**Hand-over after the customer visit: sub-micro digital servo**

The customer is an online brand selling to builders of small model aircraft and desktop robots. They want their own sub-micro position servo, 300,000 a year. Most of their returns in this class are stripped gears, burnt-out units after a jammed linkage, and leads torn out by people who use them as a handle. Support wants to see the inside in a buyer's photo, so the case must be see-through, in brand blue.

**Performance**
- Stall torque 0.088 N m at 6 V. Working load is 0.6 kg on a 10 mm horn, in short moves and holds, and must also be held at 4.8 V.
- 857 degrees a second at 6 V, which is 60 degrees in 0.07 s.
- 120 degrees of travel for pulses of 900 to 2100 microseconds.
- Supply 4.8 to 6 V, at most 2.8 W.
- 4.3 g, weighed without lead and plug, because lead length is made to order.
- Outdoors, -10 to 50 °C, damp air.

**Must fit**
- Existing frames: opening 20.4 x 8.6 mm, two 1.6 mm screws 24 mm apart, 17 mm of depth below the mounting face. The output may rise 14 mm above that face.
- The brand's horns: 20-tooth spline, 3.9 mm across, held by a 1.5 mm tapping screw. Buyers push them on by thumb.
- Receivers with a three-way 2.54 mm JR-type plug.

**Cost:** about 4 dollars at our gate, packed.

**Our side:** we are a small-mechanism maker with turning, milling, stamping, plastics moulding, gear cutting and board assembly in house, and regular suppliers for castings, sintered and metal-injection parts, springs, motors, sensors, cable and fasteners.

**Design reasoning**

## What the frame and the ratings leave us

The 20.4 x 8.6 mm opening allows a body of 20.0 x 8.2 mm, with 0.2 mm a side. Everything else has to live inside that width.

- Working torque: 0.6 kg x 9.81 x 0.010 m = 0.059 N m. Stall is 0.088 N m.
- Speed: 857 deg/s is 143 rpm.
- Current: 2.8 W at 6 V is 0.467 A, and the electronics take 5 mA of it. The controller limits the motor to 0.44 A, which leaves 5% for error in the current reading.

A 6 x 10 mm coreless motor fits the width. Wound to 10 ohms it gives 1.2 mN m per ampere and would need 0.465 A at stall: 6 x 0.465 + 0.03 = 2.82 W with the electronics, 0.02 W too much. So it is ordered with 6% more turns of thinner wire, for 1.27 mN m per ampere and 11.2 ohms. That gives 0.56 mN m at the limit. With five greased stages passing about 0.92 each (0.66 in all), the ratio must be 0.088 / (0.00056 x 0.66), about 239:1.

At 143 rpm the motor then turns at 34,100 rpm and generates 4.54 V. The remaining 1.46 V over 11.9 ohms of winding and drive still passes 0.12 A for friction and acceleration.

## Choices that settle the layout

| Question | Chosen | Alternative | Why it loses |
|---|---|---|---|
| Number of stages | Five | Four, without the first 5.25:1 | The motor would need 2.7 mN m, five times what this size gives at the current limit |
| Shafts | Train folded back over two pins and the sensor shaft | One centre distance per stage along the row | 12.35 mm / 5 = 2.47 mm centres; last tooth force rises from 30 to 52 N |
| Gear material | Moulded plastic | Steel | The output gear alone, about 0.17 cm³, goes from 0.24 to 1.3 g; cutting also costs more |
| Angle sensing | Potentiometer with a long shaft | Magnet and encoder chip | Dearer, and the train still needs a shaft there |
| Case split | Three parts stacked along the output | Two halves split lengthwise | The joint would run through every pin seat and the output bearing |
| Case resin | See-through PA6 | Polycarbonate | Our moulders need 1 mm walls for it; 8.2 - 2.0 - 0.3 leaves 5.9 mm for wheels that measure 6.4 to 6.7 |

## Five stages in a 12 mm row

The output stands at X -6.0 from the case middle, pin A at -1.7, pin B at 2.6 and the motor at 6.35. The stages are 8:42, 14:43, 12:32, 10:25 and 9:20. The last three share the 4.3 mm between pin A and the output axis, one above the other. Wheels pass each other at 0.2 mm.

Modules grow from 0.15 to 0.3 as the load grows. Teeth have a 25 degree pressure angle and full round roots.

The last mesh decides the shape of the top. The output wheel's working radius is 4.3 x 20/29 = 2.97 mm, so stall puts 0.088 / 0.00297 = 30 N on the teeth. Over a 3.75 mm face and module 0.3 that is 26 MPa, or about 70 MPa at the root with a form factor of 2.7. Acetal bears about 95 in bending at room temperature, but only about 70 at 50 °C. Kept under the shoulder, the pinion would have only 1.15 mm of face and about 230 MPa. So it rises into its own boss beside the output tower.

Gears 2, 3 and 4 and the output gear are acetal. Gear 1 is lightly loaded and is nylon, so both its meshes pair unlike plastics.

## Holding the centres

The middle case carries a deck. Potentiometer and motor are glued in below it, but a 1.6 mm bush and a 2.8 mm nose fit their holes without play and set the centres. Both gear pins press into the same deck. One half of the mould forms all four positions, so no centre distance crosses a parting line.

Walls are 0.7 mm, thinned to 0.54 beside wheel 2 and in the tower, 0.5 behind the motor and 0.45 round the last pinion. Outside the screw holes about 0.3 is left.

Pin A, 1.0 x 12 mm, runs from the deck into a tight seat in the top case, so the heavily loaded pinion is held at both ends. Pin B is 0.8 x 8 mm.

## The end the buyer touches

A nylon bush in the tower carries the output's 4.0 mm journal. The potentiometer's 1.0 mm steel shaft steadies the gear from below, and a flat keys the two together.

Thumb pressure on a horn goes through the output gear and gear 3 to a pad on the deck, before it reaches the potentiometer.

A lug meets two ribs 90 degrees either side of neutral, beyond the commanded 60. At stall it presses with 0.088 / 0.00288 = 31 N on 0.7 mm², or 44 MPa, which is about the yield of conditioned nylon. That leaves nothing for a blow at speed, so the stops need more area.

## A jammed linkage

Stall heats the winding with 0.44² x 11.2 = 2.2 W if the current is smooth, and with 0.44 x 0.5 x 11.2 = 2.5 W if it comes in pulses of 0.5 A. The controller therefore folds the current back after 2 s to 0.2 A, which is 0.4 W smooth or 1.1 W in such pulses. Without friction the working load would need 0.059 / 239 / 0.00127 = 0.19 A, so 0.2 A is enough, and friction in the train helps to hold it. How hot the winding gets at 1.1 W in a closed case at 50 °C must still be worked out; if too hot, the pulses must be smoothed or the held current cut.

## Pieces at 300,000 a year

| Piece | Material | Process and what it asks |
|---|---|---|
| Top, middle case, bottom cap | PA6 | Injection moulded; walls drafted by 0.5 degree, no slides |
| Gears 2, 3, 4 | Acetal | Injection moulded, bores reamed to 0.02 play; gates sunk 0.25 under the wheel face |
| Gear 1 | PA6 | Injection moulded, bore used as moulded |
| Output gear, motor pinion | Acetal | Injection moulded, each in one shot |
| Output bush | PA6 | Injection moulded; gates outside the thrust face |
| Label | PET film | Die cut |
| Control board | FR4 | Etched, placed and reflowed |
| Motor, potentiometer, two dowel pins, four 1.0 x 17 screws, wire, plug, epoxy, grease | - | Bought |

## Wires and assembly

The board lies in the cap, trapped between ledges and tongues. An epoxy drop over the lead's solder joints grips the insulation, so a pull goes into the board and then the case. No wire crosses a moving joint.

1. Press the pinion onto the motor's shaft, then glue motor and potentiometer into the middle case from below.
2. Turn it deck up, press in the pins, then grease and stack gears 2, 1, 3, 4 and the output gear.
3. Press the bush into the top case and fit that over pin A.
4. Turn it base up, solder the potentiometer's wires to the board, set it on its pegs and solder the motor's tags.
5. Slide the cap down the bare lead and drive four screws through cap and middle case into the top case.
6. Stick on the label, cut the lead to length and crimp the plug.

The same screws open the case for service.

## Verdict on each target

| Target | Verdict |
|---|---|
| Opening 20.4 x 8.6 | Met: 20.0 x 8.3 over the label |
| 17 below, 14 above the mounting face | Met: 15.25 over the screw heads, 12.5 to the spline tip |
| Frame screws, horn, plug | Met: 1.8 mm holes at 24 mm; 20 teeth, 3.9 across, 1.2 mm pilot; three ways at 2.54 |
| 0.088 N m stall | Not shown: 0.44 x 0.00127 x 239 x 0.66 = 0.088 has no margin on an assumed 0.92 a stage, and above about 60 °C the winding no longer passes 0.44 A at 6 V. Measure the train's losses, then correct motor or ratio. For 2 s at a time |
| 0.059 N m at 4.8 V | Met by calculation: 4.8 / 11.9 = 0.403 A gives 0.081 at stall; holds beyond 2 s need 0.19 of the 0.2 A allowed, even without friction |
| 857 deg/s, 60 degrees in 0.07 s | Steady speed has reserve; the timed move is to be tested |
| 120 degrees for 900 to 2100 µs | Mechanically met; pulse scaling to be tested |
| 2.8 W | Met by calculation: 6 x 0.44 = 2.64 W for the motor and 0.03 W for the electronics (5 mA) make 2.67 W at stall, averaged over pulses of 0.5 A. The winding that allows this costs some speed reserve. The draw at stall is to be measured |
| 4.3 g without lead and plug | Estimated at 4.3 with no margin and a bare board; its chips and solder must be added, and as much saved elsewhere; about 4.6 with the plug but no wire. To be weighed |
| -10 to 50 °C, damp | Missed at 50 °C, where stall can break the teeth, as below; the rest is to be tested. Nylon parts are drawn as conditioned |
| See-through, blue | Met with a tinted grade, though hazier than polycarbonate |
| Jam, lead pull, thumb push | To be tested |
| Fewer stripped gears | Missed when a horn is forced by hand; the brand must choose, as below |
| 300,000 a year | Served by moulded parts and bought items, of which the motor is wound to order |
| 4 dollars | Open: to be costed before release; moulded gears and the potentiometer serve it |

Limits, and points still open:

- **Stripped gears remain possible.** The train will not stand a horn forced by hand. In the last three stages the worst teeth see about 79 MPa at stall and 53 at the working torque, above acetal's fatigue limit, so it suits short duty only; how many moves that means has to be calculated. At 50 °C stall alone can break them, so if they stay plastic they need wider faces, or a lower current limit when hot, which costs stall torque. Steel gears in the last three stages would be far stronger, but their 0.31 cm³ would add 0.31 x (7.85 - 1.42) = 2.0 g, and steel won't take the horn's tapping screw. The brand must choose: a dearer servo of about 6.3 g with a machine screw for the horn, or plastic gears that strip when the horn is forced?
- **Gear centres need mould corrections to 0.02 mm** after first shots, finer than our usual 0.1.
- **There are no seals.** The shop page must not call it waterproof.

## Weak teeth

The model that follows still has plastic gears throughout. The brand's answer on the gears holds up release, because it decides the moulds and the weight.

design.py (build123d, millimetres) builds the pieces and their assembly, and ends with product, the parts list, where each made piece names the folder of its shop programs. Its other words: bodies: what moves as one, the first standing still; joins: how the copies of a body hold; joints: a tree, each at 0 in the pose drawn; couples: gears, screws, belts and cables; cables: drawn only; order: each copy with the way it comes from, and how far; show: about six seconds of the product at work; in_place: wound, tied or threaded where it sits; yearly: how many are made in a year; spec: the ratings, loads, sizes and flows of such a product; drives: what moves each axis; tools: tool points with their payload. Part 1 of 2:

FILE: design.py
"""Sub-micro digital servo, 4.3 g: coreless motor, five spur stages of 239:1, potentiometer feedback, three-part case.

Sizes are in the servo's own frame: X along the case, away from the lead; Y across; Z from the base to the spline."""
from collections import namedtuple
from math import acos, cos, pi, radians, sin, tan

from build123d import *


# Case. Polycarbonate needs walls of 1 mm here, which leave no room for the wheels. So it is a fine-crystalline, see-through grade of PA6,
# tinted and shot into a cold mould; it shrinks as PA6 does, and is drawn as conditioned
LENGTH, WIDTH, SHOULDER_Z = 20.0, 8.2, 19.3
CAP_SEAM_Z, TOP_SEAM_Z = 6.7, 14.8
WALL, DRAFT = 0.7, 0.5
TIP_ROOM = 0.15  # between a wheel and the wall, which is relieved there
CORNER_R, TOP_CORNER_R, EDGE_R, INNER_R = 0.5, 0.3, 0.15, 0.25
PLAY, END_PLAY = 0.05, 0.04  # between pieces that locate each other, and at each thrust face
LEAD_IN, BORE_LEAD_IN = 0.2, 0.1  # at seats and rims, and at holes for pins
CEILING_Z = SHOULDER_Z - WALL

# The four shafts stand in one row
OUTPUT_X, CENTRES, MOTOR_CENTRES = -6.0, 4.3, 3.75
PIN_A_X = OUTPUT_X + CENTRES
PIN_B_X = PIN_A_X + CENTRES
MOTOR_X = PIN_B_X + MOTOR_CENTRES

# Case screws
SCREW_X, SCREW_Y, SCREW_BOSS_R = 9.1, 3.15, 1.0
SCREW_D, SCREW_SHANK_D, SCREW_LENGTH, SCREW_THREAD, SCREW_PITCH = 1.0, 0.9, 17.0, 5.0, 0.32
SCREW_HEAD_D, SCREW_HEAD_H, SCREW_SEAT_Z = 1.7, 0.8, 0.35
SCREW_CLEAR_D, SCREW_PILOT_D, SCREW_PILOT_Z = 1.05, 0.85, 18.2
SCREW_PASS_D = 1.1  # ISO 273 fine, through the middle case, in which part of the thread lies
SCREW_PLACES = [(sx * SCREW_X, sy * SCREW_Y) for sx in (-1, 1) for sy in (-1, 1)]

# Top case
TAB_SPAN, TAB_WIDTH, TAB_T, TAB_END_R, TAB_HOLE_D, TAB_HOLE_PITCH = 28.2, 7.8, 1.0, 3.7, 1.8, 24.0
TOWER_D, TOWER_TOP_Z, TOWER_BORE_D, TOWER_HOLE_D = 7.9, 24.5, 6.9, 4.3
BOSS_D, BOSS_TOP_Z, BOSS_ROOM_D = 4.6, 22.1, 3.7
STUD_D, STUD_A_TOP_Z, STUD_B_TOP_Z = 2.2, 22.7, 20.0
DIMPLE_AT, DIMPLE_D, DIMPLE_DEPTH, PIP_D = (1.8, 2.2), 1.4, 0.15, 0.5
WALL_RIB_X, WALL_RIB_W, WALL_RIB_Y = 1.4, 0.6, 3.25
TRAVEL, STOP_ANGLE = 60, 90  # either side of neutral: commanded, and to the hard stops
LUG_ANGLE, LUG_R, STOP_RIB_ANGLE, STOP_RIB_R = 36, 3.2, 20, 2.55  # 31 N at stall bear on 0.7 mm2
STOP_RIB_AT = 180 - STOP_ANGLE - (LUG_ANGLE + STOP_RIB_ANGLE) / 2
BUSH_SEAT_D, BUSH_H, BUSH_PLAY, BUSH_PRESS = 6.7, 1.4, 0.1, 0.02  # the press closes the play to 0.09
NOTCH_ANGLE, NOTCH_MOUTH_ANGLE = STOP_RIB_ANGLE + 4, STOP_RIB_ANGLE + 20
TOWER_CEILING_Z = TOWER_TOP_Z - WALL
BUSH_Z = TOWER_CEILING_Z - BUSH_H

# Middle case
MOTOR_Z, POT_Z, SEAT_Z = 12.0, 11.2, 8.7  # front faces of motor and potentiometer, and the mouths of their seats
DECK_Z, WELL_Z = 12.6, 11.9  # top of the deck, and the floor of its well
THRUST_RIM, THRUST_PAD_D, HOLD_DOWN_D = 0.3, 3.2, 1.7
CORING_L, CORING_W = 7.0, 6.6
LIP_H, LIP_T, LIP_LENGTH, LIP_X, END_LIP_Y = 0.6, 0.6, 2.6, 6.4, 3.6
TONGUE_W, TONGUE_Y, RIB_W, RIB_Y, RIB_SHIFT = 0.7, 2.8, 1.2, 2.72, 0.17

# Bottom cap
CAP_STEP, FLOOR, CAP_CHAMFER = 0.05, 0.8, 0.2
WINDOW_W, WINDOW_H, WINDOW_DEPTH = 2.4, 1.6, 1.2
MOTOR_POST_D = 1.0

# Label
LABEL_L, LABEL_H, LABEL_T, LABEL_R = 14.2, 7.9, 0.1, 0.3

# Gear train: involute teeth with full round roots. Tooth counts, shifts and face widths
# From the motor on, the contact ratios are 1.25, 1.34, 1.45, 1.37 and 1.31; they stay above 1 with the play taken up and the shafts bent at stall.
# In the last three stages one tooth alone would bear 53 MPa at the rated torque and 79 at stall. They are acetal homopolymer, which damp doesn't soften
# and which bears about 95 in bending. Pinion 4 has 25 MPa of shear at stall. Gear 1 is nylon, drawn as conditioned, and bears 38 MPa at stall.
Teeth = namedtuple("Teeth", "count module shift addendum dedendum")
PRESSURE_ANGLE = 25
ROOT_BLEND, BACKLASH = 0.3, 0.06  # in modules; each tooth is thinned by the last
MOTOR_PINION, WHEEL_1 = Teeth(8, 0.15, 0.4, 0.85, 1.35), Teeth(42, 0.15, -0.45, 1.1, 1.05)
PINION_1, WHEEL_2 = Teeth(14, 0.15, 0.45, 0.95, 1.35), Teeth(43, 0.15, -0.35, 1.1, 1.2)
PINION_2, WHEEL_3 = Teeth(12, 0.2, 0, 1.0, 1.15), Teeth(32, 0.2, -0.5, 0.95, 1.2)
PINION_3, WHEEL_4 = Teeth(10, 0.25, 0.1, 1.0, 1.15), Teeth(25, 0.25, -0.4, 0.95, 1.2)
PINION_4, OUTPUT_WHEEL = Teeth(9, 0.3, 0.1, 0.95, 1.1), Teeth(20, 0.3, -0.25, 0.95, 1.15)
FACE_1, FACE_2, FACE_3, FACE_4, OUTPUT_FACE = 0.6, 0.8, 0.95, 1.95, 3.75
WHEEL_GAP = 0.2  # end play brings two wheels 3 x END_PLAY closer at most, and their bores let the rims tilt by 0.07
BORE_PLAY, GEAR_1_PLAY = 0.02, 0.05  # in reamed bores, and in the moulded bore of gear 1
GEAR_1_Z = GEAR_2_Z = MOTOR_Z + WHEEL_GAP
GEAR_3_Z = GEAR_2_Z + FACE_2 + WHEEL_GAP
WHEEL_1_Z = GEAR_3_Z + FACE_3 + WHEEL_GAP
GEAR_4_Z = WHEEL_1_Z + FACE_1 + WHEEL_GAP
OUTPUT_Z = GEAR_4_Z + FACE_4 + WHEEL_GAP
OUTPUT_TOP_Z = OUTPUT_Z + OUTPUT_FACE
HUB_D = 1.8  # of gear 2, clear of the tips of wheel 1
PINION_Z, PINION_FACE, PINION_HUB_D = 12.6, 1.1, 2.1
PINION_HUB_H = WHEEL_1_Z - WHEEL_GAP - PINION_Z
PINION_GRIP, PINION_PRESS = 1.2, 0.02
# Each wheel has three pin gates, sunk so that their scars stay under its face
GATE_ANGLES, GATE_R, GATE_WELL_D, GATE_WELL_DEPTH = (0, 120, 240), 1.8, 0.9, 0.25
# The pins are pressed into the deck to a set height; the room under them takes their length's tolerance of 0.25
PIN_A_D, PIN_A_LENGTH, PIN_A_TOP_Z = 1.0, 12, 22.3
PIN_B_D, PIN_B_LENGTH, PIN_B_TOP_Z = 0.8, 8, 18.5
PIN_PRESS, PIN_SPARE, SEAT_PLAY = 0.03, 0.35, 0.01
GREASE_D, GREASE_T = 5.0, 0.1

# Output: 20-tooth sub-micro horn spline, 3.9 across, with a pilot for a 1.5 mm horn screw
SPLINE_TEETH, SPLINE_D, SPLINE_ROOT_D, SPLINE_Z, SPLINE_TOP_Z = 20, 3.9, 3.55, 24.6, 27.3
JOURNAL_D, COLLAR_D, HORN_HOLE_D, HORN_HOLE_DEPTH = 4.0, 4.9, 1.2, 3.6
RECESS_D, RECESS_HUB_D, POCKET_ANGLE, POCKET_DEPTH = 4.2, 2.4, 70, 0.8
KEY_PRESS, KEY_RAMP = 0.02, 0.5  # of the socket on the potentiometer's flat, and the length of its lead-in

# Coreless motor, size 0610
MOTOR_D, MOTOR_LENGTH, MOTOR_CAP, MOTOR_SHAFT_D, MOTOR_NOSE_D, MOTOR_NOSE_H = 6.0, 10.0, 1.2, 0.8, 2.8, 0.4
MOTOR_TAG_Y, MOTOR_TAG_H, MOTOR_ROOM_D = 1.7, 0.5, 6.2
KNURL_D, KNURL_LENGTH, KNURL_RIDGES = 0.86, 1.0, 10
MOTOR_OHMS = 11.2  # with 1.27 mN m an ampere

# Potentiometer
POT_D, POT_H, POT_FLAT, POT_BUSH_D, POT_BUSH_H = 6.0, 2.5, 2.7, 1.6, 1.8
POT_SHAFT_D, POT_SHAFT_TOP_Z, POT_KEY, POT_KEY_Z = 1.0, 22.4, 0.25, 19.6
POT_WIPER_D, POT_WIPER_H, POT_END_PLAY = 4.2, 0.9, 0.1
POT_TAG_Y, POT_TAG_PITCH, POT_TAG_H = 2.2, 1.2, 1.4

# Control board, and the holes for its eight wires
BOARD_X, BOARD_L, BOARD_W, BOARD_T, BOARD_R, BOARD_Z = -2.5, 11.0, 6.5, 0.8, 0.5, 4.6
WIRE_HOLE_D, PAD_PITCH = 0.5, 1.2
LEAD_PADS = [(-4.5, k * PAD_PITCH) for k in (1, 0, -1)]  # pulse, plus, ground
POT_PADS = [(-2.8 + k * PAD_PITCH, -2.25) for k in (1, 0, -1)]  # 3.3 V, wiper, ground
MOTOR_PADS = [(4.5, k * PAD_PITCH / 2) for k in (1, -1)]
BOARD_NOTCH_X, BOARD_NOTCH_R, PEG_POINT = 3.4, 0.5, 0.5
TONGUE_XS = [BOARD_X + side * (BOARD_L - TONGUE_W) / 2 for side in (-1, 1)]

# Lead and its JR-type plug: three sockets at 2.54 for 0.64 square pins
LEAD_D, INNER_WIRE_D, LEAD_Z = 0.7, 0.45, 1.1
LOOP_X, LOOP_Z = 0.3, 7.1  # where the potentiometer's wires turn back
BEAD_L, BEAD_W, BEAD_H = 1.7, 4.2, 1.0
PLUG_L, PLUG_W, PLUG_T, PLUG_PITCH, PLUG_KEY = 14.0, 7.9, 2.6, 2.54, 0.6
SOCKET_W, SOCKET_L, SOCKET_X = 1.6, 11.0, 2.2
PLUG_AT, PLUG_HEADING = (-73.0, -2.0), -58

UP = (Align.CENTER, Align.CENTER, Align.MIN)
DOWN = (Align.CENTER, Align.CENTER, Align.MAX)
SLOPE = tan(radians(DRAFT))


def level(z):
    return Plane.XY.offset(z)


def polar(r, angle):
    return r * cos(angle), r * sin(angle)


def tip_d(teeth):
    return teeth.module * (teeth.count + 2 * (teeth.addendum + teeth.shift))


def disc(x, d, z, y=0):
    with BuildSketch(level(z)) as sketch:
        with Locations((x, y)):
            Circle(d / 2)
    return sketch.sketch


def toothed(teeth, z):
    """Involute spur outline, with a tooth on +X."""
    count, module, shift, addendum, dedendum = teeth
    alpha = radians(PRESSURE_ANGLE)
    base_r, tip_r = module * count / 2 * cos(alpha), tip_d(teeth) / 2
    root_r = tip_r - (addendum + dedendum) * module
    foot_r = max(base_r, root_r + ROOT_BLEND * module)
    flank_r = (foot_r, foot_r + 0.4 * (tip_r - foot_r), tip_r)

    def half_tooth(r):
        roll = acos(base_r / r)
        return (pi / 2 + 2 * shift * tan(alpha) - BACKLASH) / count + tan(alpha) - alpha - tan(roll) + roll

    foot, tip, pitch = half_tooth(foot_r), half_tooth(tip_r), 2 * pi / count
    with BuildLine() as tooth:
        for side in (-1, 1):
            ThreePointArc(*[polar(r, side * half_tooth(r)) for r in flank_r])
        ThreePointArc(polar(tip_r, -tip), polar(tip_r, 0), polar(tip_r, tip))
        ThreePointArc(polar(foot_r, foot), polar(root_r, pitch / 2), polar(foot_r, pitch - foot))
    with BuildSketch(level(z)) as sketch:
        make_face([edge.rotate(Axis.Z, 360 * k / count) for k in range(count) for edge in tooth.edges()])
    return sketch.sketch


def sectors(inner_r, outer_r, width, directions, z):
    """Pieces of a ring about the origin, each width degrees wide."""
    with BuildSketch(level(z)) as sketch:
        for direction in directions:
            angles = [radians(direction + k * width / 2) for k in (-1, 0, 1)]
            with BuildLine():
                inner = ThreePointArc(*[polar(inner_r, a) for a in angles])
                outer = ThreePointArc(*[polar(outer_r, a) for a in angles])
                Line(inner @ 0, outer @ 0)
                Line(inner @ 1, outer @ 1)
            make_face()
    return sketch.sketch


def flatted(x, d, flat, z):
    """A circle with a flat on its +X side, so far from its centre."""
    with BuildSketch(level(z)) as sketch:
        with Locations((x, 0)):
            Circle(d / 2)
        with Locations((x + flat, 0)):
            Rectangle(d, d, align=(Align.MIN, Align.CENTER), mode=Mode.SUBTRACT)
    return sketch.sketch


def corners(r, z):
    """The case's four corners, each rounded about its screw."""
    size = 4 * r
    with BuildSketch(level(z)) as sketch:
        with GridLocations(2 * (SCREW_X - r) + size, 2 * (SCREW_Y - r) + size, 2, 2):
            RectangleRounded(size, size, r)
    return sketch.sketch


def room(inset, z):
    """The inside of a case part, between its walls and screw bosses."""
    with BuildSketch(level(z)) as sketch:
        Rectangle(LENGTH - 2 * inset, WIDTH - 2 * inset)
        with Locations(*SCREW_PLACES):
            Circle(SCREW_BOSS_R, mode=Mode.SUBTRACT)
    return sketch.sketch


def rib_pairs(places, width, inner_y, z):
    """Ribs that face each other on the broad walls at each of those X, rooted in the middle of the wall."""
    depth = (WIDTH - WALL) / 2 - inner_y
    with BuildSketch(level(z)) as sketch:
        with Locations(*[(x, 0) for x in places]), GridLocations(0, 2 * inner_y + depth, 1, 2):
            Rectangle(width, depth)
    return sketch.sketch


def drafted(sketch, to_z, end_r=0):
    """Prisms from a level sketch to that height, each narrowing by the draft as it goes, with a radius round its far end."""
    prisms, from_z = [], sketch.vertices()[0].Z
    for face in sketch.faces():
        with BuildPart() as prism:
            extrude(face, amount=to_z - from_z, dir=(0, 0, 1))
            sides = [side for side in prism.faces() if abs(side.normal_at().Z) < 0.5]
            draft(sides, Plane((0, 0, from_z), z_dir=(0, 0, to_z - from_z)), DRAFT)
            if end_r:
                fillet(prism.edges().filter_by_position(Axis.Z, to_z - 0.01, to_z + 0.01), end_r)
        prisms.append(prism.part)
    return prisms


def facing(x, z, way):
    """The plane of a hole's mouth at that X and height, which looks up (1) or down (-1)."""
    return Plane((x, 0, z), z_dir=(0, 0, way))


def gate_wells(z):
    with BuildSketch(level(z)) as sketch:
        with PolarLocations(GATE_R, len(GATE_ANGLES)):
            Circle(GATE_WELL_D / 2)
    return sketch.sketch


def dimple(x, y, z):
    """The ring round a gate's pip."""
    with BuildSketch(level(z)) as sketch:
        with Locations((x, y)):
            Circle(DIMPLE_D / 2)
            Circle(PIP_D / 2, mode=Mode.SUBTRACT)
    return sketch.sketch


def running_bore(shaft_d, height, play=BORE_PLAY):
    """A gear's bore, with a lead-in at its lower end."""
    r = (shaft_d + play) / 2
    with BuildPart() as bore:
        Cylinder(r, height, align=UP)
        Cone(r + BORE_LEAD_IN, r, BORE_LEAD_IN, align=UP)
    return bore.part


def pin_seat(d, depth):
    """A blind hole below z = 0, with a lead-in. Three narrow flats grip the pin and give, so that the boss round it is hardly stretched."""
    r = (d + SEAT_PLAY) / 2
    with BuildPart() as seat:
        with BuildSketch():
            Circle(r)
            RegularPolygon((d - PIN_PRESS) / 2, 3, major_radius=False, mode=Mode.INTERSECT)
        extrude(amount=-depth)
        Cone(r - PIN_PRESS, r - PIN_PRESS + BORE_LEAD_IN, BORE_LEAD_IN, align=DOWN)
    return seat.part


def make_top_case():
    with BuildPart() as case:
        with BuildSketch(level(TOP_SEAM_Z)):
            RectangleRounded(LENGTH, WIDTH, TOP_CORNER_R)
        extrude(amount=SHOULDER_Z - TOP_SEAM_Z, taper=DRAFT)
        fillet(case.edges().group_by(Axis.Z)[-1], EDGE_R)
        # Mounting tabs
        with BuildSketch(level(TOP_SEAM_Z)):
            RectangleRounded(TAB_SPAN, TAB_WIDTH, TAB_END_R)
        extrude(amount=TAB_T, taper=2 * DRAFT)
        with Locations(level(TOP_SEAM_Z)), GridLocations(TAB_HOLE_PITCH, 0, 2, 1):
            Cylinder(TAB_HOLE_D / 2, TAB_T, align=UP, mode=Mode.SUBTRACT)
        # Tower, the boss over the last pinion, and the studs over the pins
        root_z = SHOULDER_Z - WALL / 2
        for x, d, top_z in ((OUTPUT_X, TOWER_D, TOWER_TOP_Z), (PIN_A_X, BOSS_D, BOSS_TOP_Z), (PIN_A_X, STUD_D, STUD_A_TOP_Z), (PIN_B_X, STUD_D, STUD_B_TOP_Z)):
            with BuildPart(mode=Mode.PRIVATE) as turret:
                extrude(disc(x, d, root_z), amount=top_z - root_z, taper=DRAFT)
                fillet(turret.edges().group_by(Axis.Z)[-1], EDGE_R)
            add(turret.part)
        extrude(dimple(*DIMPLE_AT, SHOULDER_Z), amount=-DIMPLE_DEPTH, mode=Mode.SUBTRACT)
        # Gear room
        add(drafted(room(WALL, TOP_SEAM_Z), CEILING_Z, INNER_R), mode=Mode.SUBTRACT)
        extrude(disc(PIN_A_X, tip_d(WHEEL_4) + 2 * (TIP_ROOM + SLOPE * (CEILING_Z - TOP_SEAM_Z)), TOP_SEAM_Z), amount=CEILING_Z - TOP_SEAM_Z, taper=DRAFT, mode=Mode.SUBTRACT)
        extrude(disc(OUTPUT_X, TOWER_BORE_D, TOP_SEAM_Z), amount=BUSH_Z - TOP_SEAM_Z, taper=DRAFT, mode=Mode.SUBTRACT)
        extrude(disc(OUTPUT_X, BUSH_SEAT_D, BUSH_Z), amount=BUSH_H, mode=Mode.SUBTRACT)
        extrude(disc(OUTPUT_X, TOWER_HOLE_D, TOWER_CEILING_Z), amount=WALL, mode=Mode.SUBTRACT)
        extrude(disc(PIN_A_X, BOSS_ROOM_D, CEILING_Z), amount=OUTPUT_TOP_Z + TIP_ROOM - CEILING_Z, taper=DRAFT, mode=Mode.SUBTRACT)
        # Ribs on the broad walls
        add(drafted(rib_pairs([WALL_RIB_X], WALL_RIB_W, WALL_RIB_Y, CEILING_Z), TOP_SEAM_Z))
        # Stops for the output's lug
        stop_z = OUTPUT_TOP_Z + WHEEL_GAP
        stops = sectors(STOP_RIB_R, TOWER_BORE_D / 2, STOP_RIB_ANGLE, (STOP_RIB_AT, -STOP_RIB_AT), stop_z)
        extrude(Pos(OUTPUT_X, 0) * stops, amount=TOWER_CEILING_Z - stop_z, dir=(0, 0, 1))
        # Upper pin seats, in bosses that hold gears 4 and 1 down. Pin A bears 22 MPa here at stall, half the yield of conditioned nylon, and its grip keeps the lid on
        seat_a_z, seat_b_z = OUTPUT_TOP_Z + END_PLAY, WHEEL_1_Z + FACE_1 + END_PLAY
        extrude(disc(PIN_A_X, PIN_A_D + 2 * THRUST_RIM, seat_a_z), amount=TIP_ROOM)
        add(drafted(disc(PIN_B_X, HOLD_DOWN_D, CEILING_Z), seat_b_z))
        add(facing(PIN_A_X, seat_a_z, -1) * pin_seat(PIN_A_D, PIN_A_TOP_Z + PLAY - seat_a_z), mode=Mode.SUBTRACT)
        with Locations(facing(PIN_B_X, seat_b_z, -1)):
            CounterSinkHole((PIN_B_D + SEAT_PLAY) / 2, PIN_B_D / 2 + BORE_LEAD_IN, SHOULDER_Z - seat_b_z, 90)
        # Pilots for the case screws
        with Locations(Plane((0, 0, TOP_SEAM_Z), z_dir=(0, 0, -1))), Locations(*SCREW_PLACES):
            CounterSinkHole(SCREW_PILOT_D / 2, SCREW_CLEAR_D / 2, SCREW_PILOT_Z - TOP_SEAM_Z, 90)
    return case.part


def make_middle_case():
    with BuildPart() as case:
        with BuildSketch(level(CAP_SEAM_Z)):
            RectangleRounded(LENGTH, WIDTH, CORNER_R)
        extrude(amount=TOP_SEAM_Z - CAP_SEAM_Z, taper=DRAFT)
        add(drafted(room(WALL, CAP_SEAM_Z), SEAT_Z), mode=Mode.SUBTRACT)
        # The end wall is relieved for the motor
        add(drafted(disc(MOTOR_X, MOTOR_ROOM_D, CAP_SEAM_Z), SEAT_Z), mode=Mode.SUBTRACT)
        # Seats for potentiometer and motor, with a gap for glue and a lead-in, cored out between them
        extrude(flatted(OUTPUT_X, POT_D + PLAY, POT_FLAT + PLAY / 2, SEAT_Z), amount=POT_Z - SEAT_Z, mode=Mode.SUBTRACT)
        extrude(disc(MOTOR_X, MOTOR_D + PLAY, SEAT_Z), amount=MOTOR_Z - SEAT_Z, mode=Mode.SUBTRACT)
        with BuildPart(mode=Mode.SUBTRACT):
            for x, d in ((OUTPUT_X, POT_D), (MOTOR_X, MOTOR_D)):
                with Locations((x, 0, SEAT_Z)):
                    Cone((d + PLAY) / 2 + LEAD_IN, d / 2 - 2 * LEAD_IN, 3 * LEAD_IN, align=UP)
            extrude(room(WALL + PLAY, SEAT_Z), amount=3 * LEAD_IN, mode=Mode.INTERSECT)
        with BuildSketch(level(SEAT_Z), mode=Mode.PRIVATE) as pocket:
            with Locations(((OUTPUT_X + MOTOR_X) / 2, 0)):
                Rectangle(CORING_L, CORING_W)
            with Locations((OUTPUT_X, 0), (MOTOR_X, 0)):
                Circle(MOTOR_D / 2 + WALL, mode=Mode.SUBTRACT)
            with Locations((PIN_A_X, 0), (PIN_B_X, 0)):
                Circle(PIN_A_D / 2 + WALL, mode=Mode.SUBTRACT)
        add(drafted(pocket.sketch, POT_Z), mode=Mode.SUBTRACT)
        # Gear room over the deck, relieved for wheel 3, with a pad that takes the push on the horn before the potentiometer does
        add(drafted(room(WALL, TOP_SEAM_Z), DECK_Z), mode=Mode.SUBTRACT)
        add(drafted(disc(OUTPUT_X, tip_d(WHEEL_3) + 2 * TIP_ROOM, TOP_SEAM_Z), DECK_Z), mode=Mode.SUBTRACT)
        extrude(disc(OUTPUT_X, THRUST_PAD_D, DECK_Z), amount=GEAR_3_Z - END_PLAY - DECK_Z)
        # The potentiometer's bush and the motor's nose fit their holes without play, and so set the centres
        for x, d, mouth_z in ((OUTPUT_X, POT_BUSH_D, POT_Z), (MOTOR_X, MOTOR_NOSE_D, MOTOR_Z)):
            with Locations(facing(x, mouth_z, -1)):
                CounterSinkHole(d / 2, d / 2 + BORE_LEAD_IN, TOP_SEAM_Z - mouth_z, 90)
        # Well for wheel 2 and its pinion, with a thrust face round each pin
        with BuildSketch(level(TOP_SEAM_Z)):
            for x, teeth in ((PIN_A_X, WHEEL_2), (PIN_B_X, PINION_1)):
                with Locations((x, 0)):
                    Circle(tip_d(teeth) / 2 + TIP_ROOM)
            with Locations((PIN_A_X, 0)):
                Rectangle(CENTRES, POT_BUSH_D - 2 * TIP_ROOM, align=(Align.MAX, Align.CENTER))
        extrude(amount=WELL_Z - TOP_SEAM_Z, mode=Mode.SUBTRACT)
        thrust_z = GEAR_2_Z - END_PLAY
        for x, d, end_z in ((PIN_A_X, PIN_A_D, PIN_A_TOP_Z - PIN_A_LENGTH), (PIN_B_X, PIN_B_D, PIN_B_TOP_Z - PIN_B_LENGTH)):
            extrude(disc(x, d + 2 * THRUST_RIM, WELL_Z), amount=thrust_z - WELL_Z)
            add(facing(x, thrust_z, 1) * pin_seat(d, thrust_z - end_z + PIN_SPARE), mode=Mode.SUBTRACT)
        # Ribs that run on as lips: they locate the top case at the motor's end, as pin A does at the output's
        lip_x, lip_y = (size / 2 - WALL - PLAY - LIP_T / 2 for size in (LENGTH, WIDTH))
        for z, to_z, more, taper in ((DECK_Z, TOP_SEAM_Z, 2 * PLAY, 0), (TOP_SEAM_Z, TOP_SEAM_Z + LIP_H, 0, 10)):
            with BuildSketch(level(z)):
                with Locations((LIP_X, 0)), GridLocations(0, 2 * lip_y + more, 1, 2):
                    Rectangle(LIP_LENGTH, LIP_T + more)
                with Locations((lip_x + more / 2, 0)):
                    Rectangle(LIP_T + more, END_LIP_Y)
            extrude(amount=to_z - z, taper=taper)
        # Ribs that run on as tongues: they locate the cap and hold the board down
        tongue_t = WIDTH / 2 - CAP_STEP - WALL - PLAY - TONGUE_Y
        add(drafted(rib_pairs([x - RIB_SHIFT for x in TONGUE_XS], RIB_W, RIB_Y, POT_Z), CAP_SEAM_Z))
        with BuildSketch(level(CAP_SEAM_Z)):
            with Locations(*[(x, 0) for x in TONGUE_XS]), GridLocations(0, 2 * TONGUE_Y + tongue_t, 1, 2):
                Rectangle(TONGUE_W, tongue_t)
        extrude(amount=BOARD_Z + BOARD_T - CAP_SEAM_Z)
        # Two pointed half-round pegs, snug in the board's notches, keep it in place until the cap is on
        peg_x = BOARD_X + BOARD_NOTCH_X
        add(drafted(rib_pairs([peg_x], RIB_W, RIB_Y, POT_Z), CAP_SEAM_Z))
        with BuildPart():
            with Locations((peg_x, 0, BOARD_Z)), GridLocations(0, BOARD_W, 1, 2):
                Cylinder(BOARD_NOTCH_R, CAP_SEAM_Z - BOARD_Z, align=UP)
                Cone(BOARD_NOTCH_R - LEAD_IN, BOARD_NOTCH_R, PEG_POINT, align=DOWN)
            Box(LENGTH, BOARD_W, CAP_SEAM_Z, align=UP, mode=Mode.INTERSECT)
        with Locations(*SCREW_PLACES):
            Cylinder(SCREW_PASS_D / 2, TOP_SEAM_Z, align=UP, mode=Mode.SUBTRACT)
    return case.part


def make_bottom_cap():
    with BuildPart() as cap:
        with BuildSketch(level(CAP_SEAM_Z), mode=Mode.PRIVATE) as rim:
            RectangleRounded(LENGTH - 2 * CAP_STEP, WIDTH - 2 * CAP_STEP, CORNER_R)
        add(drafted(rim.sketch, 0))
        chamfer(cap.edges().group_by(Axis.Z)[0], CAP_CHAMFER)
        add(drafted(room(CAP_STEP + WALL, CAP_SEAM_Z), FLOOR, INNER_R), mode=Mode.SUBTRACT)
        add(drafted(disc(MOTOR_X, MOTOR_ROOM_D, CAP_SEAM_Z), MOTOR_Z - MOTOR_LENGTH - MOTOR_TAG_H), mode=Mode.SUBTRACT)
        # Lead-in along the rim, for the board and the tongues
        with BuildSketch(Plane.YZ):
            with Locations((0, CAP_SEAM_Z)):
                Trapezoid(WIDTH - 2 * (CAP_STEP + WALL - LEAD_IN), 3 * LEAD_IN, 60, rotation=180, align=(Align.CENTER, Align.MIN))
        extrude(amount=SCREW_X - SCREW_BOSS_R - PLAY, both=True, mode=Mode.SUBTRACT)
        # Ledges under the board, and a post behind the motor
        add(drafted(rib_pairs([TONGUE_XS[0] - RIB_SHIFT, TONGUE_XS[1] + RIB_SHIFT], RIB_W, RIB_Y, FLOOR), BOARD_Z))
        add(drafted(disc(MOTOR_X, MOTOR_POST_D, FLOOR), MOTOR_Z - MOTOR_LENGTH - 2 * PLAY))
        # Gate dimple
        extrude(dimple(0, 0, 0), amount=DIMPLE_DEPTH, mode=Mode.SUBTRACT)
        # Seats for the screw heads, and the window for the lead
        extrude(corners(SCREW_HEAD_D / 2 + PLAY, 0), amount=SCREW_SEAT_Z, mode=Mode.SUBTRACT)
        with Locations(*SCREW_PLACES):
            Cylinder(SCREW_CLEAR_D / 2, CAP_SEAM_Z, align=UP, mode=Mode.SUBTRACT)
        with Locations((-LENGTH / 2, 0, 0)):
            Box(2 * WINDOW_DEPTH, WINDOW_W, WINDOW_H, align=UP, mode=Mode.SUBTRACT)
    return cap.part


def make_label():
    with BuildPart() as label:
        with BuildSketch():
            RectangleRounded(LABEL_L, LABEL_H, LABEL_R)
        extrude(amount=LABEL_T)
    return label.part


def make_motor_pinion():
    with BuildPart() as pinion:
        Cylinder(PINION_HUB_D / 2, PINION_HUB_H, align=UP)
        extrude(toothed(MOTOR_PINION, PINION_HUB_H), amount=PINION_FACE)
        with Locations(facing(0, 0, -1)):
            CounterSinkHole((MOTOR_SHAFT_D - PINION_PRESS) / 2, MOTOR_SHAFT_D / 2 + 0.05, PINION_GRIP, 90)
    return pinion.part


def make_gear_1():
    """Its wheel lies above its pinion, between the wheels of gears 2 and 4."""
    pinion_h = WHEEL_1_Z - GEAR_1_Z
    with BuildPart() as gear:
        extrude(toothed(PINION_1, 0), amount=pinion_h)
        extrude(toothed(WHEEL_1, pinion_h), amount=FACE_1)
        extrude(gate_wells(pinion_h + FACE_1), amount=-GATE_WELL_DEPTH, mode=Mode.SUBTRACT)
        add(running_bore(PIN_B_D, pinion_h + FACE_1, GEAR_1_PLAY), mode=Mode.SUBTRACT)
    return gear.part


def make_gear_2():
    """Its plain hub clears the wheel of gear 1 and carries gear 4."""
    pinion_top, height = WHEEL_1_Z - WHEEL_GAP - GEAR_2_Z, GEAR_4_Z - END_PLAY - GEAR_2_Z
    with BuildPart() as gear:
        extrude(toothed(WHEEL_2, 0), amount=FACE_2)
        extrude(toothed(PINION_2, FACE_2), amount=pinion_top - FACE_2)
        extrude(disc(0, HUB_D, pinion_top), amount=height - pinion_top)
        extrude(gate_wells(0), amount=GATE_WELL_DEPTH, mode=Mode.SUBTRACT)
        add(running_bore(PIN_A_D, height), mode=Mode.SUBTRACT)
    return gear.part


def make_gear_3():
    """It idles on the potentiometer's shaft, under the output gear."""
    height = OUTPUT_Z - END_PLAY - GEAR_3_Z
    with BuildPart() as gear:
        extrude(toothed(WHEEL_3, 0), amount=FACE_3)
        extrude(toothed(PINION_3, FACE_3), amount=height - FACE_3)
        extrude(gate_wells(0), amount=GATE_WELL_DEPTH, mode=Mode.SUBTRACT)
        add(running_bore(POT_SHAFT_D, height), mode=Mode.SUBTRACT)
    return gear.part


def make_gear_4():
    height = OUTPUT_TOP_Z - GEAR_4_Z
    with BuildPart() as gear:
        extrude(toothed(WHEEL_4, 0), amount=FACE_4)
        extrude(toothed(PINION_4, FACE_4), amount=height - FACE_4)
        extrude(gate_wells(0), amount=GATE_WELL_DEPTH, mode=Mode.SUBTRACT)
        add(running_bore(PIN_A_D, height), mode=Mode.SUBTRACT)
    return gear.part


def make_output_gear():
    collar_top, spline_z, height = BUSH_Z - END_PLAY - OUTPUT_Z, SPLINE_Z - OUTPUT_Z, SPLINE_TOP_Z - OUTPUT_Z
    pitch, tip_r = 2 * pi / SPLINE_TEETH, tip_d(OUTPUT_WHEEL) / 2
    with BuildPart() as gear:
        extrude(toothed(OUTPUT_WHEEL, 0), amount=OUTPUT_FACE)
        extrude(disc(0, COLLAR_D, OUTPUT_FACE), amount=collar_top - OUTPUT_FACE)
        extrude(sectors(JOURNAL_D / 2, LUG_R, LUG_ANGLE, [180], OUTPUT_FACE), amount=collar_top - END_PLAY - OUTPUT_FACE, dir=(0, 0, 1))
        extrude(disc(0, JOURNAL_D, collar_top), amount=spline_z - collar_top)
        # Spline, with a lead-in for the horn; the teeth have one for their pinion
        with BuildSketch(level(spline_z)):
            flank = ((SPLINE_ROOT_D, -0.4), (SPLINE_D, -0.12), (SPLINE_D, 0.12), (SPLINE_ROOT_D, 0.4))
            Polygon(*[polar(d / 2, (k + part) * pitch) for k in range(SPLINE_TEETH) for d, part in flank], align=None)
        extrude(amount=height - spline_z)
        with BuildSketch(Plane.XZ):
            Polygon((SPLINE_D / 2 - 0.12, height), (SPLINE_D / 2 + 0.1, height), (SPLINE_D / 2 + 0.1, height - 0.22), align=None)
            Polygon((tip_r - LEAD_IN, 0), (tip_r + LEAD_IN, 0), (tip_r + LEAD_IN, 2 * LEAD_IN), align=None)
        revolve(axis=Axis.Z, mode=Mode.SUBTRACT)
        with Locations((0, 0, height)):
            CounterSinkHole(HORN_HOLE_D / 2, HORN_HOLE_D / 2 + 0.15, HORN_HOLE_DEPTH, 90)
        # Underside: a ring that sinks the gates, cored deeper between them
        with BuildSketch():
            Circle(RECESS_D / 2)
            Circle(RECESS_HUB_D / 2, mode=Mode.SUBTRACT)
        extrude(amount=GATE_WELL_DEPTH, mode=Mode.SUBTRACT)
        pockets = sectors(RECESS_HUB_D / 2, RECESS_D / 2, POCKET_ANGLE, [angle + 180 for angle in GATE_ANGLES], 0)
        extrude(pockets, amount=POCKET_DEPTH, dir=(0, 0, 1), mode=Mode.SUBTRACT)
        # Socket for the potentiometer's shaft: a round pilot, a ramp that finds the flat, and a press fit on it
        ramp_z, socket_top = (z + WHEEL_GAP - OUTPUT_Z for z in (POT_KEY_Z, POT_SHAFT_TOP_Z))
        with Locations(facing(0, 0, -1)):
            CounterSinkHole((POT_SHAFT_D + SEAT_PLAY) / 2, POT_SHAFT_D / 2 + BORE_LEAD_IN, ramp_z, 90)
        key, mouth = POT_KEY - KEY_PRESS / 2, POT_SHAFT_D / 2 + PLAY
        with BuildPart(mode=Mode.SUBTRACT):
            with BuildSketch(Plane.XZ):
                Polygon((-mouth, ramp_z), (mouth, ramp_z), (key, ramp_z + KEY_RAMP), (key, socket_top), (-mouth, socket_top), align=None)
            extrude(amount=mouth, both=True)
            Cylinder((POT_SHAFT_D - KEY_PRESS) / 2, socket_top, align=UP, mode=Mode.INTERSECT)
    return gear.part


def make_output_bush():
    """Pressed into the tower. Its notches are flared to find the stop ribs, and its gates lie sunk outside the thrust face."""
    ribs, notch_r = (STOP_RIB_AT, -STOP_RIB_AT), STOP_RIB_R - PLAY
    with BuildPart() as bush:
        Cylinder((BUSH_SEAT_D + BUSH_PRESS) / 2, BUSH_H - GATE_WELL_DEPTH, align=UP)
        chamfer(bush.edges().group_by(Axis.Z)[-1], LEAD_IN)
        Cylinder(COLLAR_D / 2, GATE_WELL_DEPTH, align=DOWN)
        with Locations(facing(0, -GATE_WELL_DEPTH, -1)):
            CounterSinkHole((JOURNAL_D + BUSH_PLAY) / 2, JOURNAL_D / 2 + 0.15, BUSH_H, 90)
        for rib in ribs:
            heights = ((NOTCH_ANGLE, 0), (NOTCH_ANGLE, BUSH_H / 2), (NOTCH_MOUTH_ANGLE, BUSH_H - GATE_WELL_DEPTH))
            loft([sectors(notch_r, TOWER_D / 2, angle, [rib], z) for angle, z in heights], ruled=True, mode=Mode.SUBTRACT)
    return bush.part


def make_gear_grease():
    """Bought: about 10 mg go on teeth, pins, thrust faces and bush."""
    with BuildPart() as grease:
        Cylinder(GREASE_D / 2, GREASE_T, align=UP)
        Hole(PIN_A_D / 2 + THRUST_RIM)
    return grease.part


def make_motor_can():
    """Bought: steel can, inner magnet and brush cap, with the front face at z = 0."""
    r, bore = MOTOR_D / 2, (MOTOR_SHAFT_D + BORE_PLAY) / 2
    cap_z, can_t, magnet_r, magnet_z = MOTOR_CAP - MOTOR_LENGTH, 0.3, 2.1, -7.4
    with BuildPart() as can:
        with BuildSketch(Plane.XZ):
            Polygon((bore, MOTOR_NOSE_H), (MOTOR_NOSE_D / 2, MOTOR_NOSE_H), (MOTOR_NOSE_D / 2, 0), (r - can_t, 0), (r, -can_t),
                    (r, cap_z), (r - 0.1, cap_z), (r - 0.1, -MOTOR_LENGTH), (0, -MOTOR_LENGTH), (0, cap_z), (r - can_t, cap_z),
                    (r - can_t, -2 * can_t), (magnet_r, -2 * can_t), (magnet_r, magnet_z), (bore, magnet_z), align=None)
        revolve(axis=Axis.Z)
        with Locations((0, 0, -MOTOR_LENGTH)), GridLocations(0, 2 * MOTOR_TAG_Y, 1, 2):
            Box(0.8, 0.6, MOTOR_TAG_H, align=DOWN)
    return can.part


def make_motor_rotor():
    """Bought with the can: shaft with a straight knurl for the pinion, commutator disc and the self-supporting cup of wire."""
    r, tip_z, tail_z = MOTOR_SHAFT_D / 2, PINION_Z + PINION_GRIP - MOTOR_Z, MOTOR_CAP - MOTOR_LENGTH + PLAY
    cup_in, cup_out, cup_top, disc_z, disc_t = 2.25, 2.55, -1.0, -7.5, 0.5
    with BuildPart() as rotor:
        with BuildSketch(Plane.XZ):
            Polygon((0, tip_z), (r - 0.1, tip_z), (r, tip_z - 0.1), (r, disc_z), (cup_in, disc_z), (cup_in, cup_top), (cup_out, cup_top),
                    (cup_out, disc_z - disc_t), (2 * r, disc_z - disc_t), (2 * r, tail_z), (0, tail_z), align=None)
        revolve(axis=Axis.Z)
        with BuildSketch(level(tip_z - 0.1)):
            with PolarLocations(r - 0.02, KNURL_RIDGES):
                RegularPolygon(KNURL_D / 2 - r + 0.02, 3)
        extrude(amount=-KNURL_LENGTH)
    return rotor.part


def make_potentiometer():
    """Bought: cup with a flat, brass bush and three solder tags, with the front face at z = 0."""
    with BuildPart() as pot:
        extrude(flatted(0, POT_D, POT_FLAT, 0), amount=-POT_H)
        chamfer(pot.edges().group_by(Axis.Z)[-1], 0.2)
        Cylinder(POT_BUSH_D / 2, POT_BUSH_H, align=UP)
        Hole((POT_SHAFT_D + BORE_PLAY) / 2)
        with Locations((0, 0, -POT_H / 2)):
            Cylinder(POT_WIPER_D / 2 + 0.2, POT_WIPER_H + 2 * POT_END_PLAY, mode=Mode.SUBTRACT)
        with Locations((0, POT_TAG_Y, -POT_H)), GridLocations(POT_TAG_PITCH, 0, 3, 1):
            Box(0.7, 0.3, POT_TAG_H, align=DOWN)
    return pot.part


def make_potentiometer_shaft():
    """Bought with the cup: hard stainless steel, staked at the back, with the wiper's carrier and a flat for the output gear."""
    with BuildPart() as shaft:
        with Locations((0, 0, -POT_H - POT_END_PLAY)):
            Cylinder(POT_SHAFT_D / 2, POT_SHAFT_TOP_Z - POT_Z + POT_H + POT_END_PLAY, align=UP)
            Cylinder(POT_BUSH_D / 2, 0.3, align=DOWN)
        with Locations((0, 0, -POT_H / 2)):
            Cylinder(POT_WIPER_D / 2, POT_WIPER_H)
        chamfer(shaft.edges().group_by(Axis.Z)[-1], 0.12)
        with Locations((POT_KEY, 0, POT_KEY_Z - POT_Z)):
            Box(POT_SHAFT_D, POT_SHAFT_D, POT_SHAFT_TOP_Z - POT_KEY_Z, align=(Align.MIN, Align.CENTER, Align.MIN), mode=Mode.SUBTRACT)
    return shaft.part


def make_control_board():
    with BuildPart() as board:
        with BuildSketch():
            RectangleRounded(BOARD_L, BOARD_W, BOARD_R)
            with Locations(*LEAD_PADS, *POT_PADS, *MOTOR_PADS):
                Circle(WIRE_HOLE_D / 2, mode=Mode.SUBTRACT)
            with Locations((BOARD_NOTCH_X, 0)), GridLocations(0, BOARD_W, 1, 2):
                Circle(BOARD_NOTCH_R, mode=Mode.SUBTRACT)
        extrude(amount=BOARD_T)
    return board.part


def make_lead_bead():
    """Glue over the lead's solder joints. It grips the insulation, and so takes a pull on the lead to the board, which the case traps."""
    with BuildPart() as bead:
        with BuildSketch():
            SlotOverall(BEAD_W, BEAD_L, rotation=90)
        extrude(amount=-BEAD_H)
        fillet(bead.edges().group_by(Axis.Z)[0], 0.3)
        with GridLocations(0, PAD_PITCH, 1, 3):
            Hole(LEAD_D / 2)
    return bead.part


def dowel(d, length):
    with BuildPart() as pin:
        Cylinder(d / 2, length, align=UP)
        chamfer(pin.edges().filter_by(GeomType.CIRCLE), d / 10)
    return pin.part


def make_gear_pin_a():
    return dowel(PIN_A_D, PIN_A_LENGTH)


def make_gear_pin_b():
    return dowel(PIN_B_D, PIN_B_LENGTH)


def make_case_screw():
    """Bought: cross-recessed pan head, threaded at the tip only."""
    with BuildPart() as screw:
        Cylinder(SCREW_HEAD_D / 2, SCREW_HEAD_H, align=UP)
        fillet(screw.edges().group_by(Axis.Z)[-1], 0.4)
        Cylinder(SCREW_SHANK_D / 2, SCREW_LENGTH - SCREW_THREAD, align=DOWN)
        with Locations((0, 0, -SCREW_LENGTH)):
            Cylinder(SCREW_D / 2, SCREW_THREAD, align=UP)
        chamfer(screw.edges().group_by(Axis.Z)[0], 0.2)
        for plane in (Plane.XZ, Plane.YZ):
            with BuildSketch(plane):
                with Locations((0, SCREW_HEAD_H)):
                    Trapezoid(1.1, 0.5, 55, rotation=180, align=(Align.CENTER, Align.MIN))
            extrude(amount=0.12, both=True, mode=Mode.SUBTRACT)
    return screw.part


def make_plug_housing():
    """Bought: the wires enter at x = 0; two chamfered edges key it."""
    along = (Align.MIN, Align.CENTER, Align.CENTER)
    with BuildPart() as plug:
        Box(PLUG_L, PLUG_W, PLUG_T, align=along)
        chamfer(plug.edges().filter_by(Axis.X).group_by(Axis.Z)[-1], PLUG_KEY)
        with GridLocations(0, PLUG_PITCH, 1, 3):
            Box(SOCKET_X + SOCKET_L, SOCKET_W, SOCKET_W, align=along, mode=Mode.SUBTRACT)
            Box(PLUG_L, 0.9, 0.9, align=along, mode=Mode.SUBTRACT)
            with Locations((PLUG_L / 2, 0, PLUG_T / 2)):
                Box(2.2, 1.2, PLUG_T / 2, align=along, mode=Mode.SUBTRACT)
    return plug.part


def make_plug_contact():
    """Bought with the housing: crimp barrel and box socket."""
    along = (Align.MIN, Align.CENTER, Align.CENTER)
    with BuildPart() as contact:
        with BuildSketch(Plane.YZ):
            Circle(0.55)
        extrude(amount=SOCKET_L / 2)
        with Locations((SOCKET_L / 2, 0, 0)):
            Box(SOCKET_L / 2, SOCKET_W, SOCKET_W, align=along)
        with Locations((SOCKET_L / 2 + 0.3, 0, 0)):
            Box(SOCKET_L / 2, 0.64, 0.64, align=along, mode=Mode.SUBTRACT)
    return contact.part


def meshed(angle, teeth, mate, direction):
    """The angle of a mate that lies in that direction from a gear at that angle."""
    phase = (direction - angle) * teeth.count / 360
    return (direction + 180 - (0.5 - phase) * 360 / mate.count) % 360


ANGLE_4 = meshed(0, OUTPUT_WHEEL, PINION_4, 0)
ANGLE_3 = meshed(ANGLE_4, WHEEL_4, PINION_3, 180)
ANGLE_2 = meshed(ANGLE_3, WHEEL_3, PINION_2, 0)
ANGLE_1 = meshed(ANGLE_2, WHEEL_2, PINION_1, 0)
MOTOR_ANGLE = meshed(ANGLE_1, WHEEL_1, MOTOR_PINION, 0)

SERVO = Location((0, 0, WIDTH / 2), (90, 0, 0))
PLUG = Location((*PLUG_AT, PLUG_T / 2), (0, 0, PLUG_HEADING))
LABEL_PLACE = Location((0, WIDTH / 2 - SLOPE * (TOP_SEAM_Z - CAP_SEAM_Z) / 2, (CAP_SEAM_Z + TOP_SEAM_Z) / 2), (DRAFT - 90, 0, 0))


def on_shaft(x, z, angle=0):
    return SERVO * Location((x, 0, z), (0, 0, angle))

if __name__ == "__main__":
    screw, contact = make_case_screw(), make_plug_contact()
    assembly = Compound(children=[
        SERVO * make_middle_case(),  # Middle case-1
        SERVO * make_top_case(),  # Top case-1
        SERVO * make_bottom_cap(),  # Bottom cap-1
        SERVO * LABEL_PLACE * make_label(),  # Label-1
        *[SERVO * Location((x, y, SCREW_SEAT_Z), (180, 0, 0)) * screw for x, y in SCREW_PLACES],  # Case screw
        on_shaft(PIN_A_X, PIN_A_TOP_Z - PIN_A_LENGTH) * make_gear_pin_a(),  # Gear pin A-1
        on_shaft(PIN_B_X, PIN_B_TOP_Z - PIN_B_LENGTH) * make_gear_pin_b(),  # Gear pin B-1
        on_shaft(MOTOR_X, MOTOR_Z) * make_motor_can(),  # Motor can-1
        on_shaft(MOTOR_X, MOTOR_Z) * make_motor_rotor(),  # Motor rotor-1
        on_shaft(MOTOR_X, PINION_Z, MOTOR_ANGLE) * make_motor_pinion(),  # Motor pinion-1
        on_shaft(PIN_B_X, GEAR_1_Z, ANGLE_1) * make_gear_1(),  # Gear 1-1
        on_shaft(PIN_A_X, GEAR_2_Z, ANGLE_2) * make_gear_2(),  # Gear 2-1
        on_shaft(OUTPUT_X, GEAR_3_Z, ANGLE_3) * make_gear_3(),  # Gear 3-1
        on_shaft(PIN_A_X, GEAR_4_Z, ANGLE_4) * make_gear_4(),  # Gear 4-1
        on_shaft(OUTPUT_X, OUTPUT_Z) * make_output_gear(),  # Output gear-1
        on_shaft(OUTPUT_X, BUSH_Z + GATE_WELL_DEPTH) * make_output_bush(),  # Output bush-1
        on_shaft(PIN_A_X, WELL_Z) * make_gear_grease(),  # Gear grease-1
        on_shaft(OUTPUT_X, POT_Z) * make_potentiometer(),  # Potentiometer-1
        on_shaft(OUTPUT_X, POT_Z) * make_potentiometer_shaft(),  # Potentiometer shaft-1
        on_shaft(BOARD_X, BOARD_Z) * make_control_board(),  # Control board-1
        on_shaft(BOARD_X + LEAD_PADS[1][0], BOARD_Z) * make_lead_bead(),  # Lead bead-1
        PLUG * make_plug_housing(),  # Plug housing-1
        *[PLUG * Location((SOCKET_X, k * PLUG_PITCH, 0)) * contact for k in (1, 0, -1)],  # Plug contact
    ])


def point(x, y, z, frame=SERVO):
    return [round(v, 3) for v in (frame * Location((x, y, z))).position]


def way(x, y, z, frame=SERVO):
    return [round(v, 3) for v in (frame * Location((x, y, z))).position - frame.position]


def wire(d, colour, *stations):
    return {"d": d, "finish": f"{colour} plastic", "through": [["case", at, direction] for at, direction in stations]}


def station(at, direction, frame=SERVO):
    return point(*at, frame), way(*direction, frame)


# The lead's middle wire between window and plug: x, y, z, heading, and the ribbon's twist from upright to flat
LEAD_RUN = [(-15, 1.0, 4.1, 148, 0), (-31, 8.9, 4.1, 158, 0), (-52, 15.5, 4.1, 162, 0), (-72, 25.5, 3.6, 160, 0),
            (-84, 21.0, 2.6, 250, 30), (-82, 12.4, 1.7, 300, 70), (-77.8, 5.6, 1.3, 302, 90)]


def lead_wire(k, colour):
    """Wire k of the lead, from its pad through the window to its socket."""
    side = 1 - k
    x, y = LEAD_PADS[k]
    run = [station((0, 0, side * LEAD_D), (1, 0, 0), Location(at, (0, 0, heading)) * Rot(-twist, 0, 0)) for *at, heading, twist in LEAD_RUN]
    bead = [station((BOARD_X + x, y, z), (0, 0, -1)) for z in (BOARD_Z, BOARD_Z - BEAD_H)]
    return wire(LEAD_D, colour, *bead, station((WALL - LENGTH / 2, side * LEAD_D, LEAD_Z), (-1, 0, 0)), *run,
                station((0, side * PLUG_PITCH, 0), (1, 0, 0), PLUG), station((SOCKET_X, side * PLUG_PITCH, 0), (1, 0, 0), PLUG))


def pot_wire(k, colour):
    """About 18 mm, folded into a loop over the board, so that the board can be held 10 mm clear of the case for soldering."""
    x, y = POT_PADS[k]
    r = POT_TAG_Y - k * INNER_WIRE_D
    loop = [station((LOOP_X, -r, LOOP_Z), (1, 0, 0)), station((LOOP_X + r, 0, LOOP_Z), (0, 1, 0)), station((LOOP_X, r, LOOP_Z), (-1, 0, 0))]
    tag = (OUTPUT_X + (1 - k) * POT_TAG_PITCH, POT_TAG_Y, POT_Z - POT_H - POT_TAG_H)
    return wire(INNER_WIRE_D, colour, station((BOARD_X + x, y, BOARD_Z + BOARD_T), (0, 0, 1)), station((BOARD_X + x + 1.8, -r, LOOP_Z), (1, 0, 0)),
                *loop, station((tag[0] + 1.8, r, LOOP_Z - INNER_WIRE_D / 2), (-1, 0, 0)), station(tag, (-1, k / 2, 0.5)))


def motor_wire(k, colour):
    (x, y), side = MOTOR_PADS[k], 1 - 2 * k
    tag = (MOTOR_X - 0.2, side * MOTOR_TAG_Y, MOTOR_Z - MOTOR_LENGTH - MOTOR_TAG_H)
    low = ((BOARD_X + x + tag[0]) / 2, side * 1.5, tag[2])
    return wire(INNER_WIRE_D, colour, station((BOARD_X + x, y, BOARD_Z), (0, 0, -1)), station(low, (1, side * 0.25, -0.2)), station(tag, (1, 0, 0)))


def hinge(name, x, z, **more):
    return {"name": name, "type": "hinge", "on": "case", "moves": name, "at": point(x, 0, z), "axis": way(0, 0, 1), **more}


def mesh(follows, drive, pinion, wheel, *between):
    return {"follows": follows, "drive": drive, "ratio": -wheel.count / pinion.count, "between": list(between)}


FROM_TOP, FROM_BASE = way(0, 0, 1), way(0, 0, -1)
SCREWS = [f"Case screw-{k}" for k in range(1, 5)]
CONTACTS = [f"Plug contact-{k}" for k in range(1, 4)]
CASE_FINISH = "clear #34477f plastic"
MOTOR = "coreless DC motor 0610 with knurled shaft, 11.2 ohm winding, 6 V 0.54 A stall, 43400 rpm, 0.68 mN m"
POT = "servo potentiometer 5k, 6 mm, 220 deg, long shaft with flat"
LEAD_PLUG = "JR-type DC power and signal plug, 3 way 2.54 mm, 6 V 3 A"

product = {
    "name": "Sub-micro digital servo, 4.3 g",
    "yearly": 300000,
    "pieces": {
        "Top case": {"folder": "top_case", "material": "PA6", "finish": CASE_FINISH},
        "Middle case": {"folder": "middle_case", "material": "PA6", "finish": CASE_FINISH},
        "Bottom cap": {"folder": "bottom_cap", "material": "PA6", "finish": CASE_FINISH},
        "Label": {"folder": "label", "material": "PET", "finish": "black plastic"},
        "Motor pinion": {"folder": "motor_pinion", "material": "acetal (POM)", "finish": "white plastic"},
        "Gear 1": {"folder": "gear_1", "material": "PA6", "finish": "white plastic"},
        "Gear 2": {"folder": "gear_2", "material": "acetal (POM)", "finish": "white plastic"},
        "Gear 3": {"folder": "gear_3", "material": "acetal (POM)", "finish": "white plastic"},
        "Gear 4": {"folder": "gear_4", "material": "acetal (POM)", "finish": "white plastic"},
        "Output gear": {"folder": "output_gear", "material": "acetal (POM)", "finish": "white plastic"},
        "Output bush": {"folder": "output_bush", "material": "PA6", "finish": "white plastic"},
        "Control board": {"folder": "control_board", "material": "FR4", "finish": "dark green plastic"},
        "Gear pin A": {"bought": f"hardened and ground dowel pin {PIN_A_D:g} x {PIN_A_LENGTH}", "material": "steel", "finish": "steel"},
        "Gear pin B": {"bought": f"hardened and ground dowel pin {PIN_B_D:g} x {PIN_B_LENGTH}", "material": "steel", "finish": "steel"},
        "Case screw": {"bought": "cross pan head thread-forming micro screw 1.0 x 17, nickel plated", "material": "steel", "finish": "nickel", "grams": 0.1,
                       "threads": [{"male": True, "d": SCREW_D, "pitch": -SCREW_PITCH, "from": [0, 0, SCREW_THREAD - SCREW_LENGTH], "to": [0, 0, -SCREW_LENGTH]}]},
        "Motor can": {"bought": MOTOR, "material": "steel", "finish": "steel", "grams": 1.2},
        "Motor rotor": {"bought": MOTOR, "material": "steel", "finish": "copper", "grams": 0.25},
        "Potentiometer": {"bought": POT, "material": "PBT-GF30", "finish": "black plastic", "grams": 0.2},
        "Potentiometer shaft": {"bought": POT, "material": "stainless steel 420", "finish": "steel", "grams": 0.08},
        "Gear grease": {"bought": "silicone grease with PTFE for plastic gears, -40 to 150 C, 10 mg", "material": "silicone grease", "finish": "white plastic", "grams": 0.01},
        "Lead bead": {"bought": "epoxy potting resin, one drop", "material": "epoxy resin", "finish": "black plastic", "grams": 0.01},
        "Plug housing": {"bought": LEAD_PLUG, "material": "PA6", "finish": "black plastic", "grams": 0.2},
        "Plug contact": {"bought": LEAD_PLUG, "material": "brass", "finish": "brass", "grams": 0.04},
    },
    "bodies": {
        "case": ["Middle case-1"],
        "output": ["Output gear-1", "Potentiometer shaft-1"],
        "gear 4": ["Gear 4-1"],
        "gear 3": ["Gear 3-1"],
        "gear 2": ["Gear 2-1"],
        "gear 1": ["Gear 1-1"],
        "rotor": ["Motor rotor-1", "Motor pinion-1"],
    },
    "joins": [
        ["Motor can-1", "Middle case-1", "glue"],
        ["Potentiometer-1", "Middle case-1", "glue"],
        ["Motor pinion-1", "Motor rotor-1", "press"],  # on the knurl
        ["Output gear-1", "Potentiometer shaft-1", "press"],  # on the flat
        ["Output bush-1", "Top case-1", "press"],
        ["Gear pin A-1", "Middle case-1", "press"],
        ["Gear pin B-1", "Middle case-1", "press"],
        ["Gear pin A-1", "Top case-1", "press"],
        ["Lead bead-1", "Control board-1", "glue"],
        ["Label-1", "Middle case-1", "glue"],
    ],
    "joints": [
        hinge("output", OUTPUT_X, BUSH_Z, range=[-TRAVEL, TRAVEL]),
        hinge("gear 4", PIN_A_X, GEAR_4_Z),
        hinge("gear 3", OUTPUT_X, GEAR_3_Z),  # it idles on the potentiometer's shaft, which turns with the output
        hinge("gear 2", PIN_A_X, GEAR_2_Z),
        hinge("gear 1", PIN_B_X, WHEEL_1_Z),
        hinge("rotor", MOTOR_X, MOTOR_Z),
    ],
    "couples": [
        mesh("gear 4", "output", PINION_4, OUTPUT_WHEEL, "Gear 4-1", "Output gear-1"),
        mesh("gear 3", "gear 4", PINION_3, WHEEL_4, "Gear 3-1", "Gear 4-1"),
        mesh("gear 2", "gear 3", PINION_2, WHEEL_3, "Gear 2-1", "Gear 3-1"),
        mesh("gear 1", "gear 2", PINION_1, WHEEL_2, "Gear 1-1", "Gear 2-1"),
        mesh("rotor", "gear 1", MOTOR_PINION, WHEEL_1, "Motor pinion-1", "Gear 1-1"),
    ],
    # Greased, a stage passes 0.92. With 0.7 ohms in bridge, shunt and lead, 4.8 V should give 60 degrees in under 0.09 s and 6 V in under 0.07 s.
    # At 4.8 V it stalls at 0.403 A and 0.081 N m. Above that the controller, which reads the motor's current, holds it to 0.44 A and 0.088 N m.
    # Holding the rated load takes 0.2 A at most, even without friction: 0.4 W in the winding. A higher current is folded back to that after 2 s.
    "drives": [{"joint": "output", "by": ["Motor can-1", "Motor rotor-1"], "rated": 0.059, "peak": 0.088, "speed": 857, "brake": False}],
    "tools": [{"on": "Output gear-1", "at": point(OUTPUT_X, 0, SPLINE_TOP_Z), "payload_kg": 0.6}],
    # Rail VM: 4.8 to 6 V from the receiver, by the lead's red and black wires (32 AWG) to J1; it feeds the bridge U3 (1.8 A) and the regulator U2.
    # It gives 0.5 A in the pulses at stall. The bridge brakes by shorting the motor, 0.52 A at most, before it reverses.
    # Rail 3.3 V: from U2, 5 mA; it feeds the controller U1, the logic of U3 and the potentiometer.
    # Motor: U3, pads J2, red and blue wires; its current returns by the shunt R3, which U1 reads. Potentiometer: pads RV1, three red wires, wiper to U1.
    # Command: pulses of 900 to 2100 us by the white wire and R1 to U1. There is no brake or stop button: pulling the plug stops it.
    "cables": [
        *[lead_wire(k, colour) for k, colour in enumerate(("white", "#f03a2a", "black"))],
        *[pot_wire(k, "red") for k in range(3)],
        *[motor_wire(k, colour) for k, colour in enumerate(("red", "blue"))],
    ],
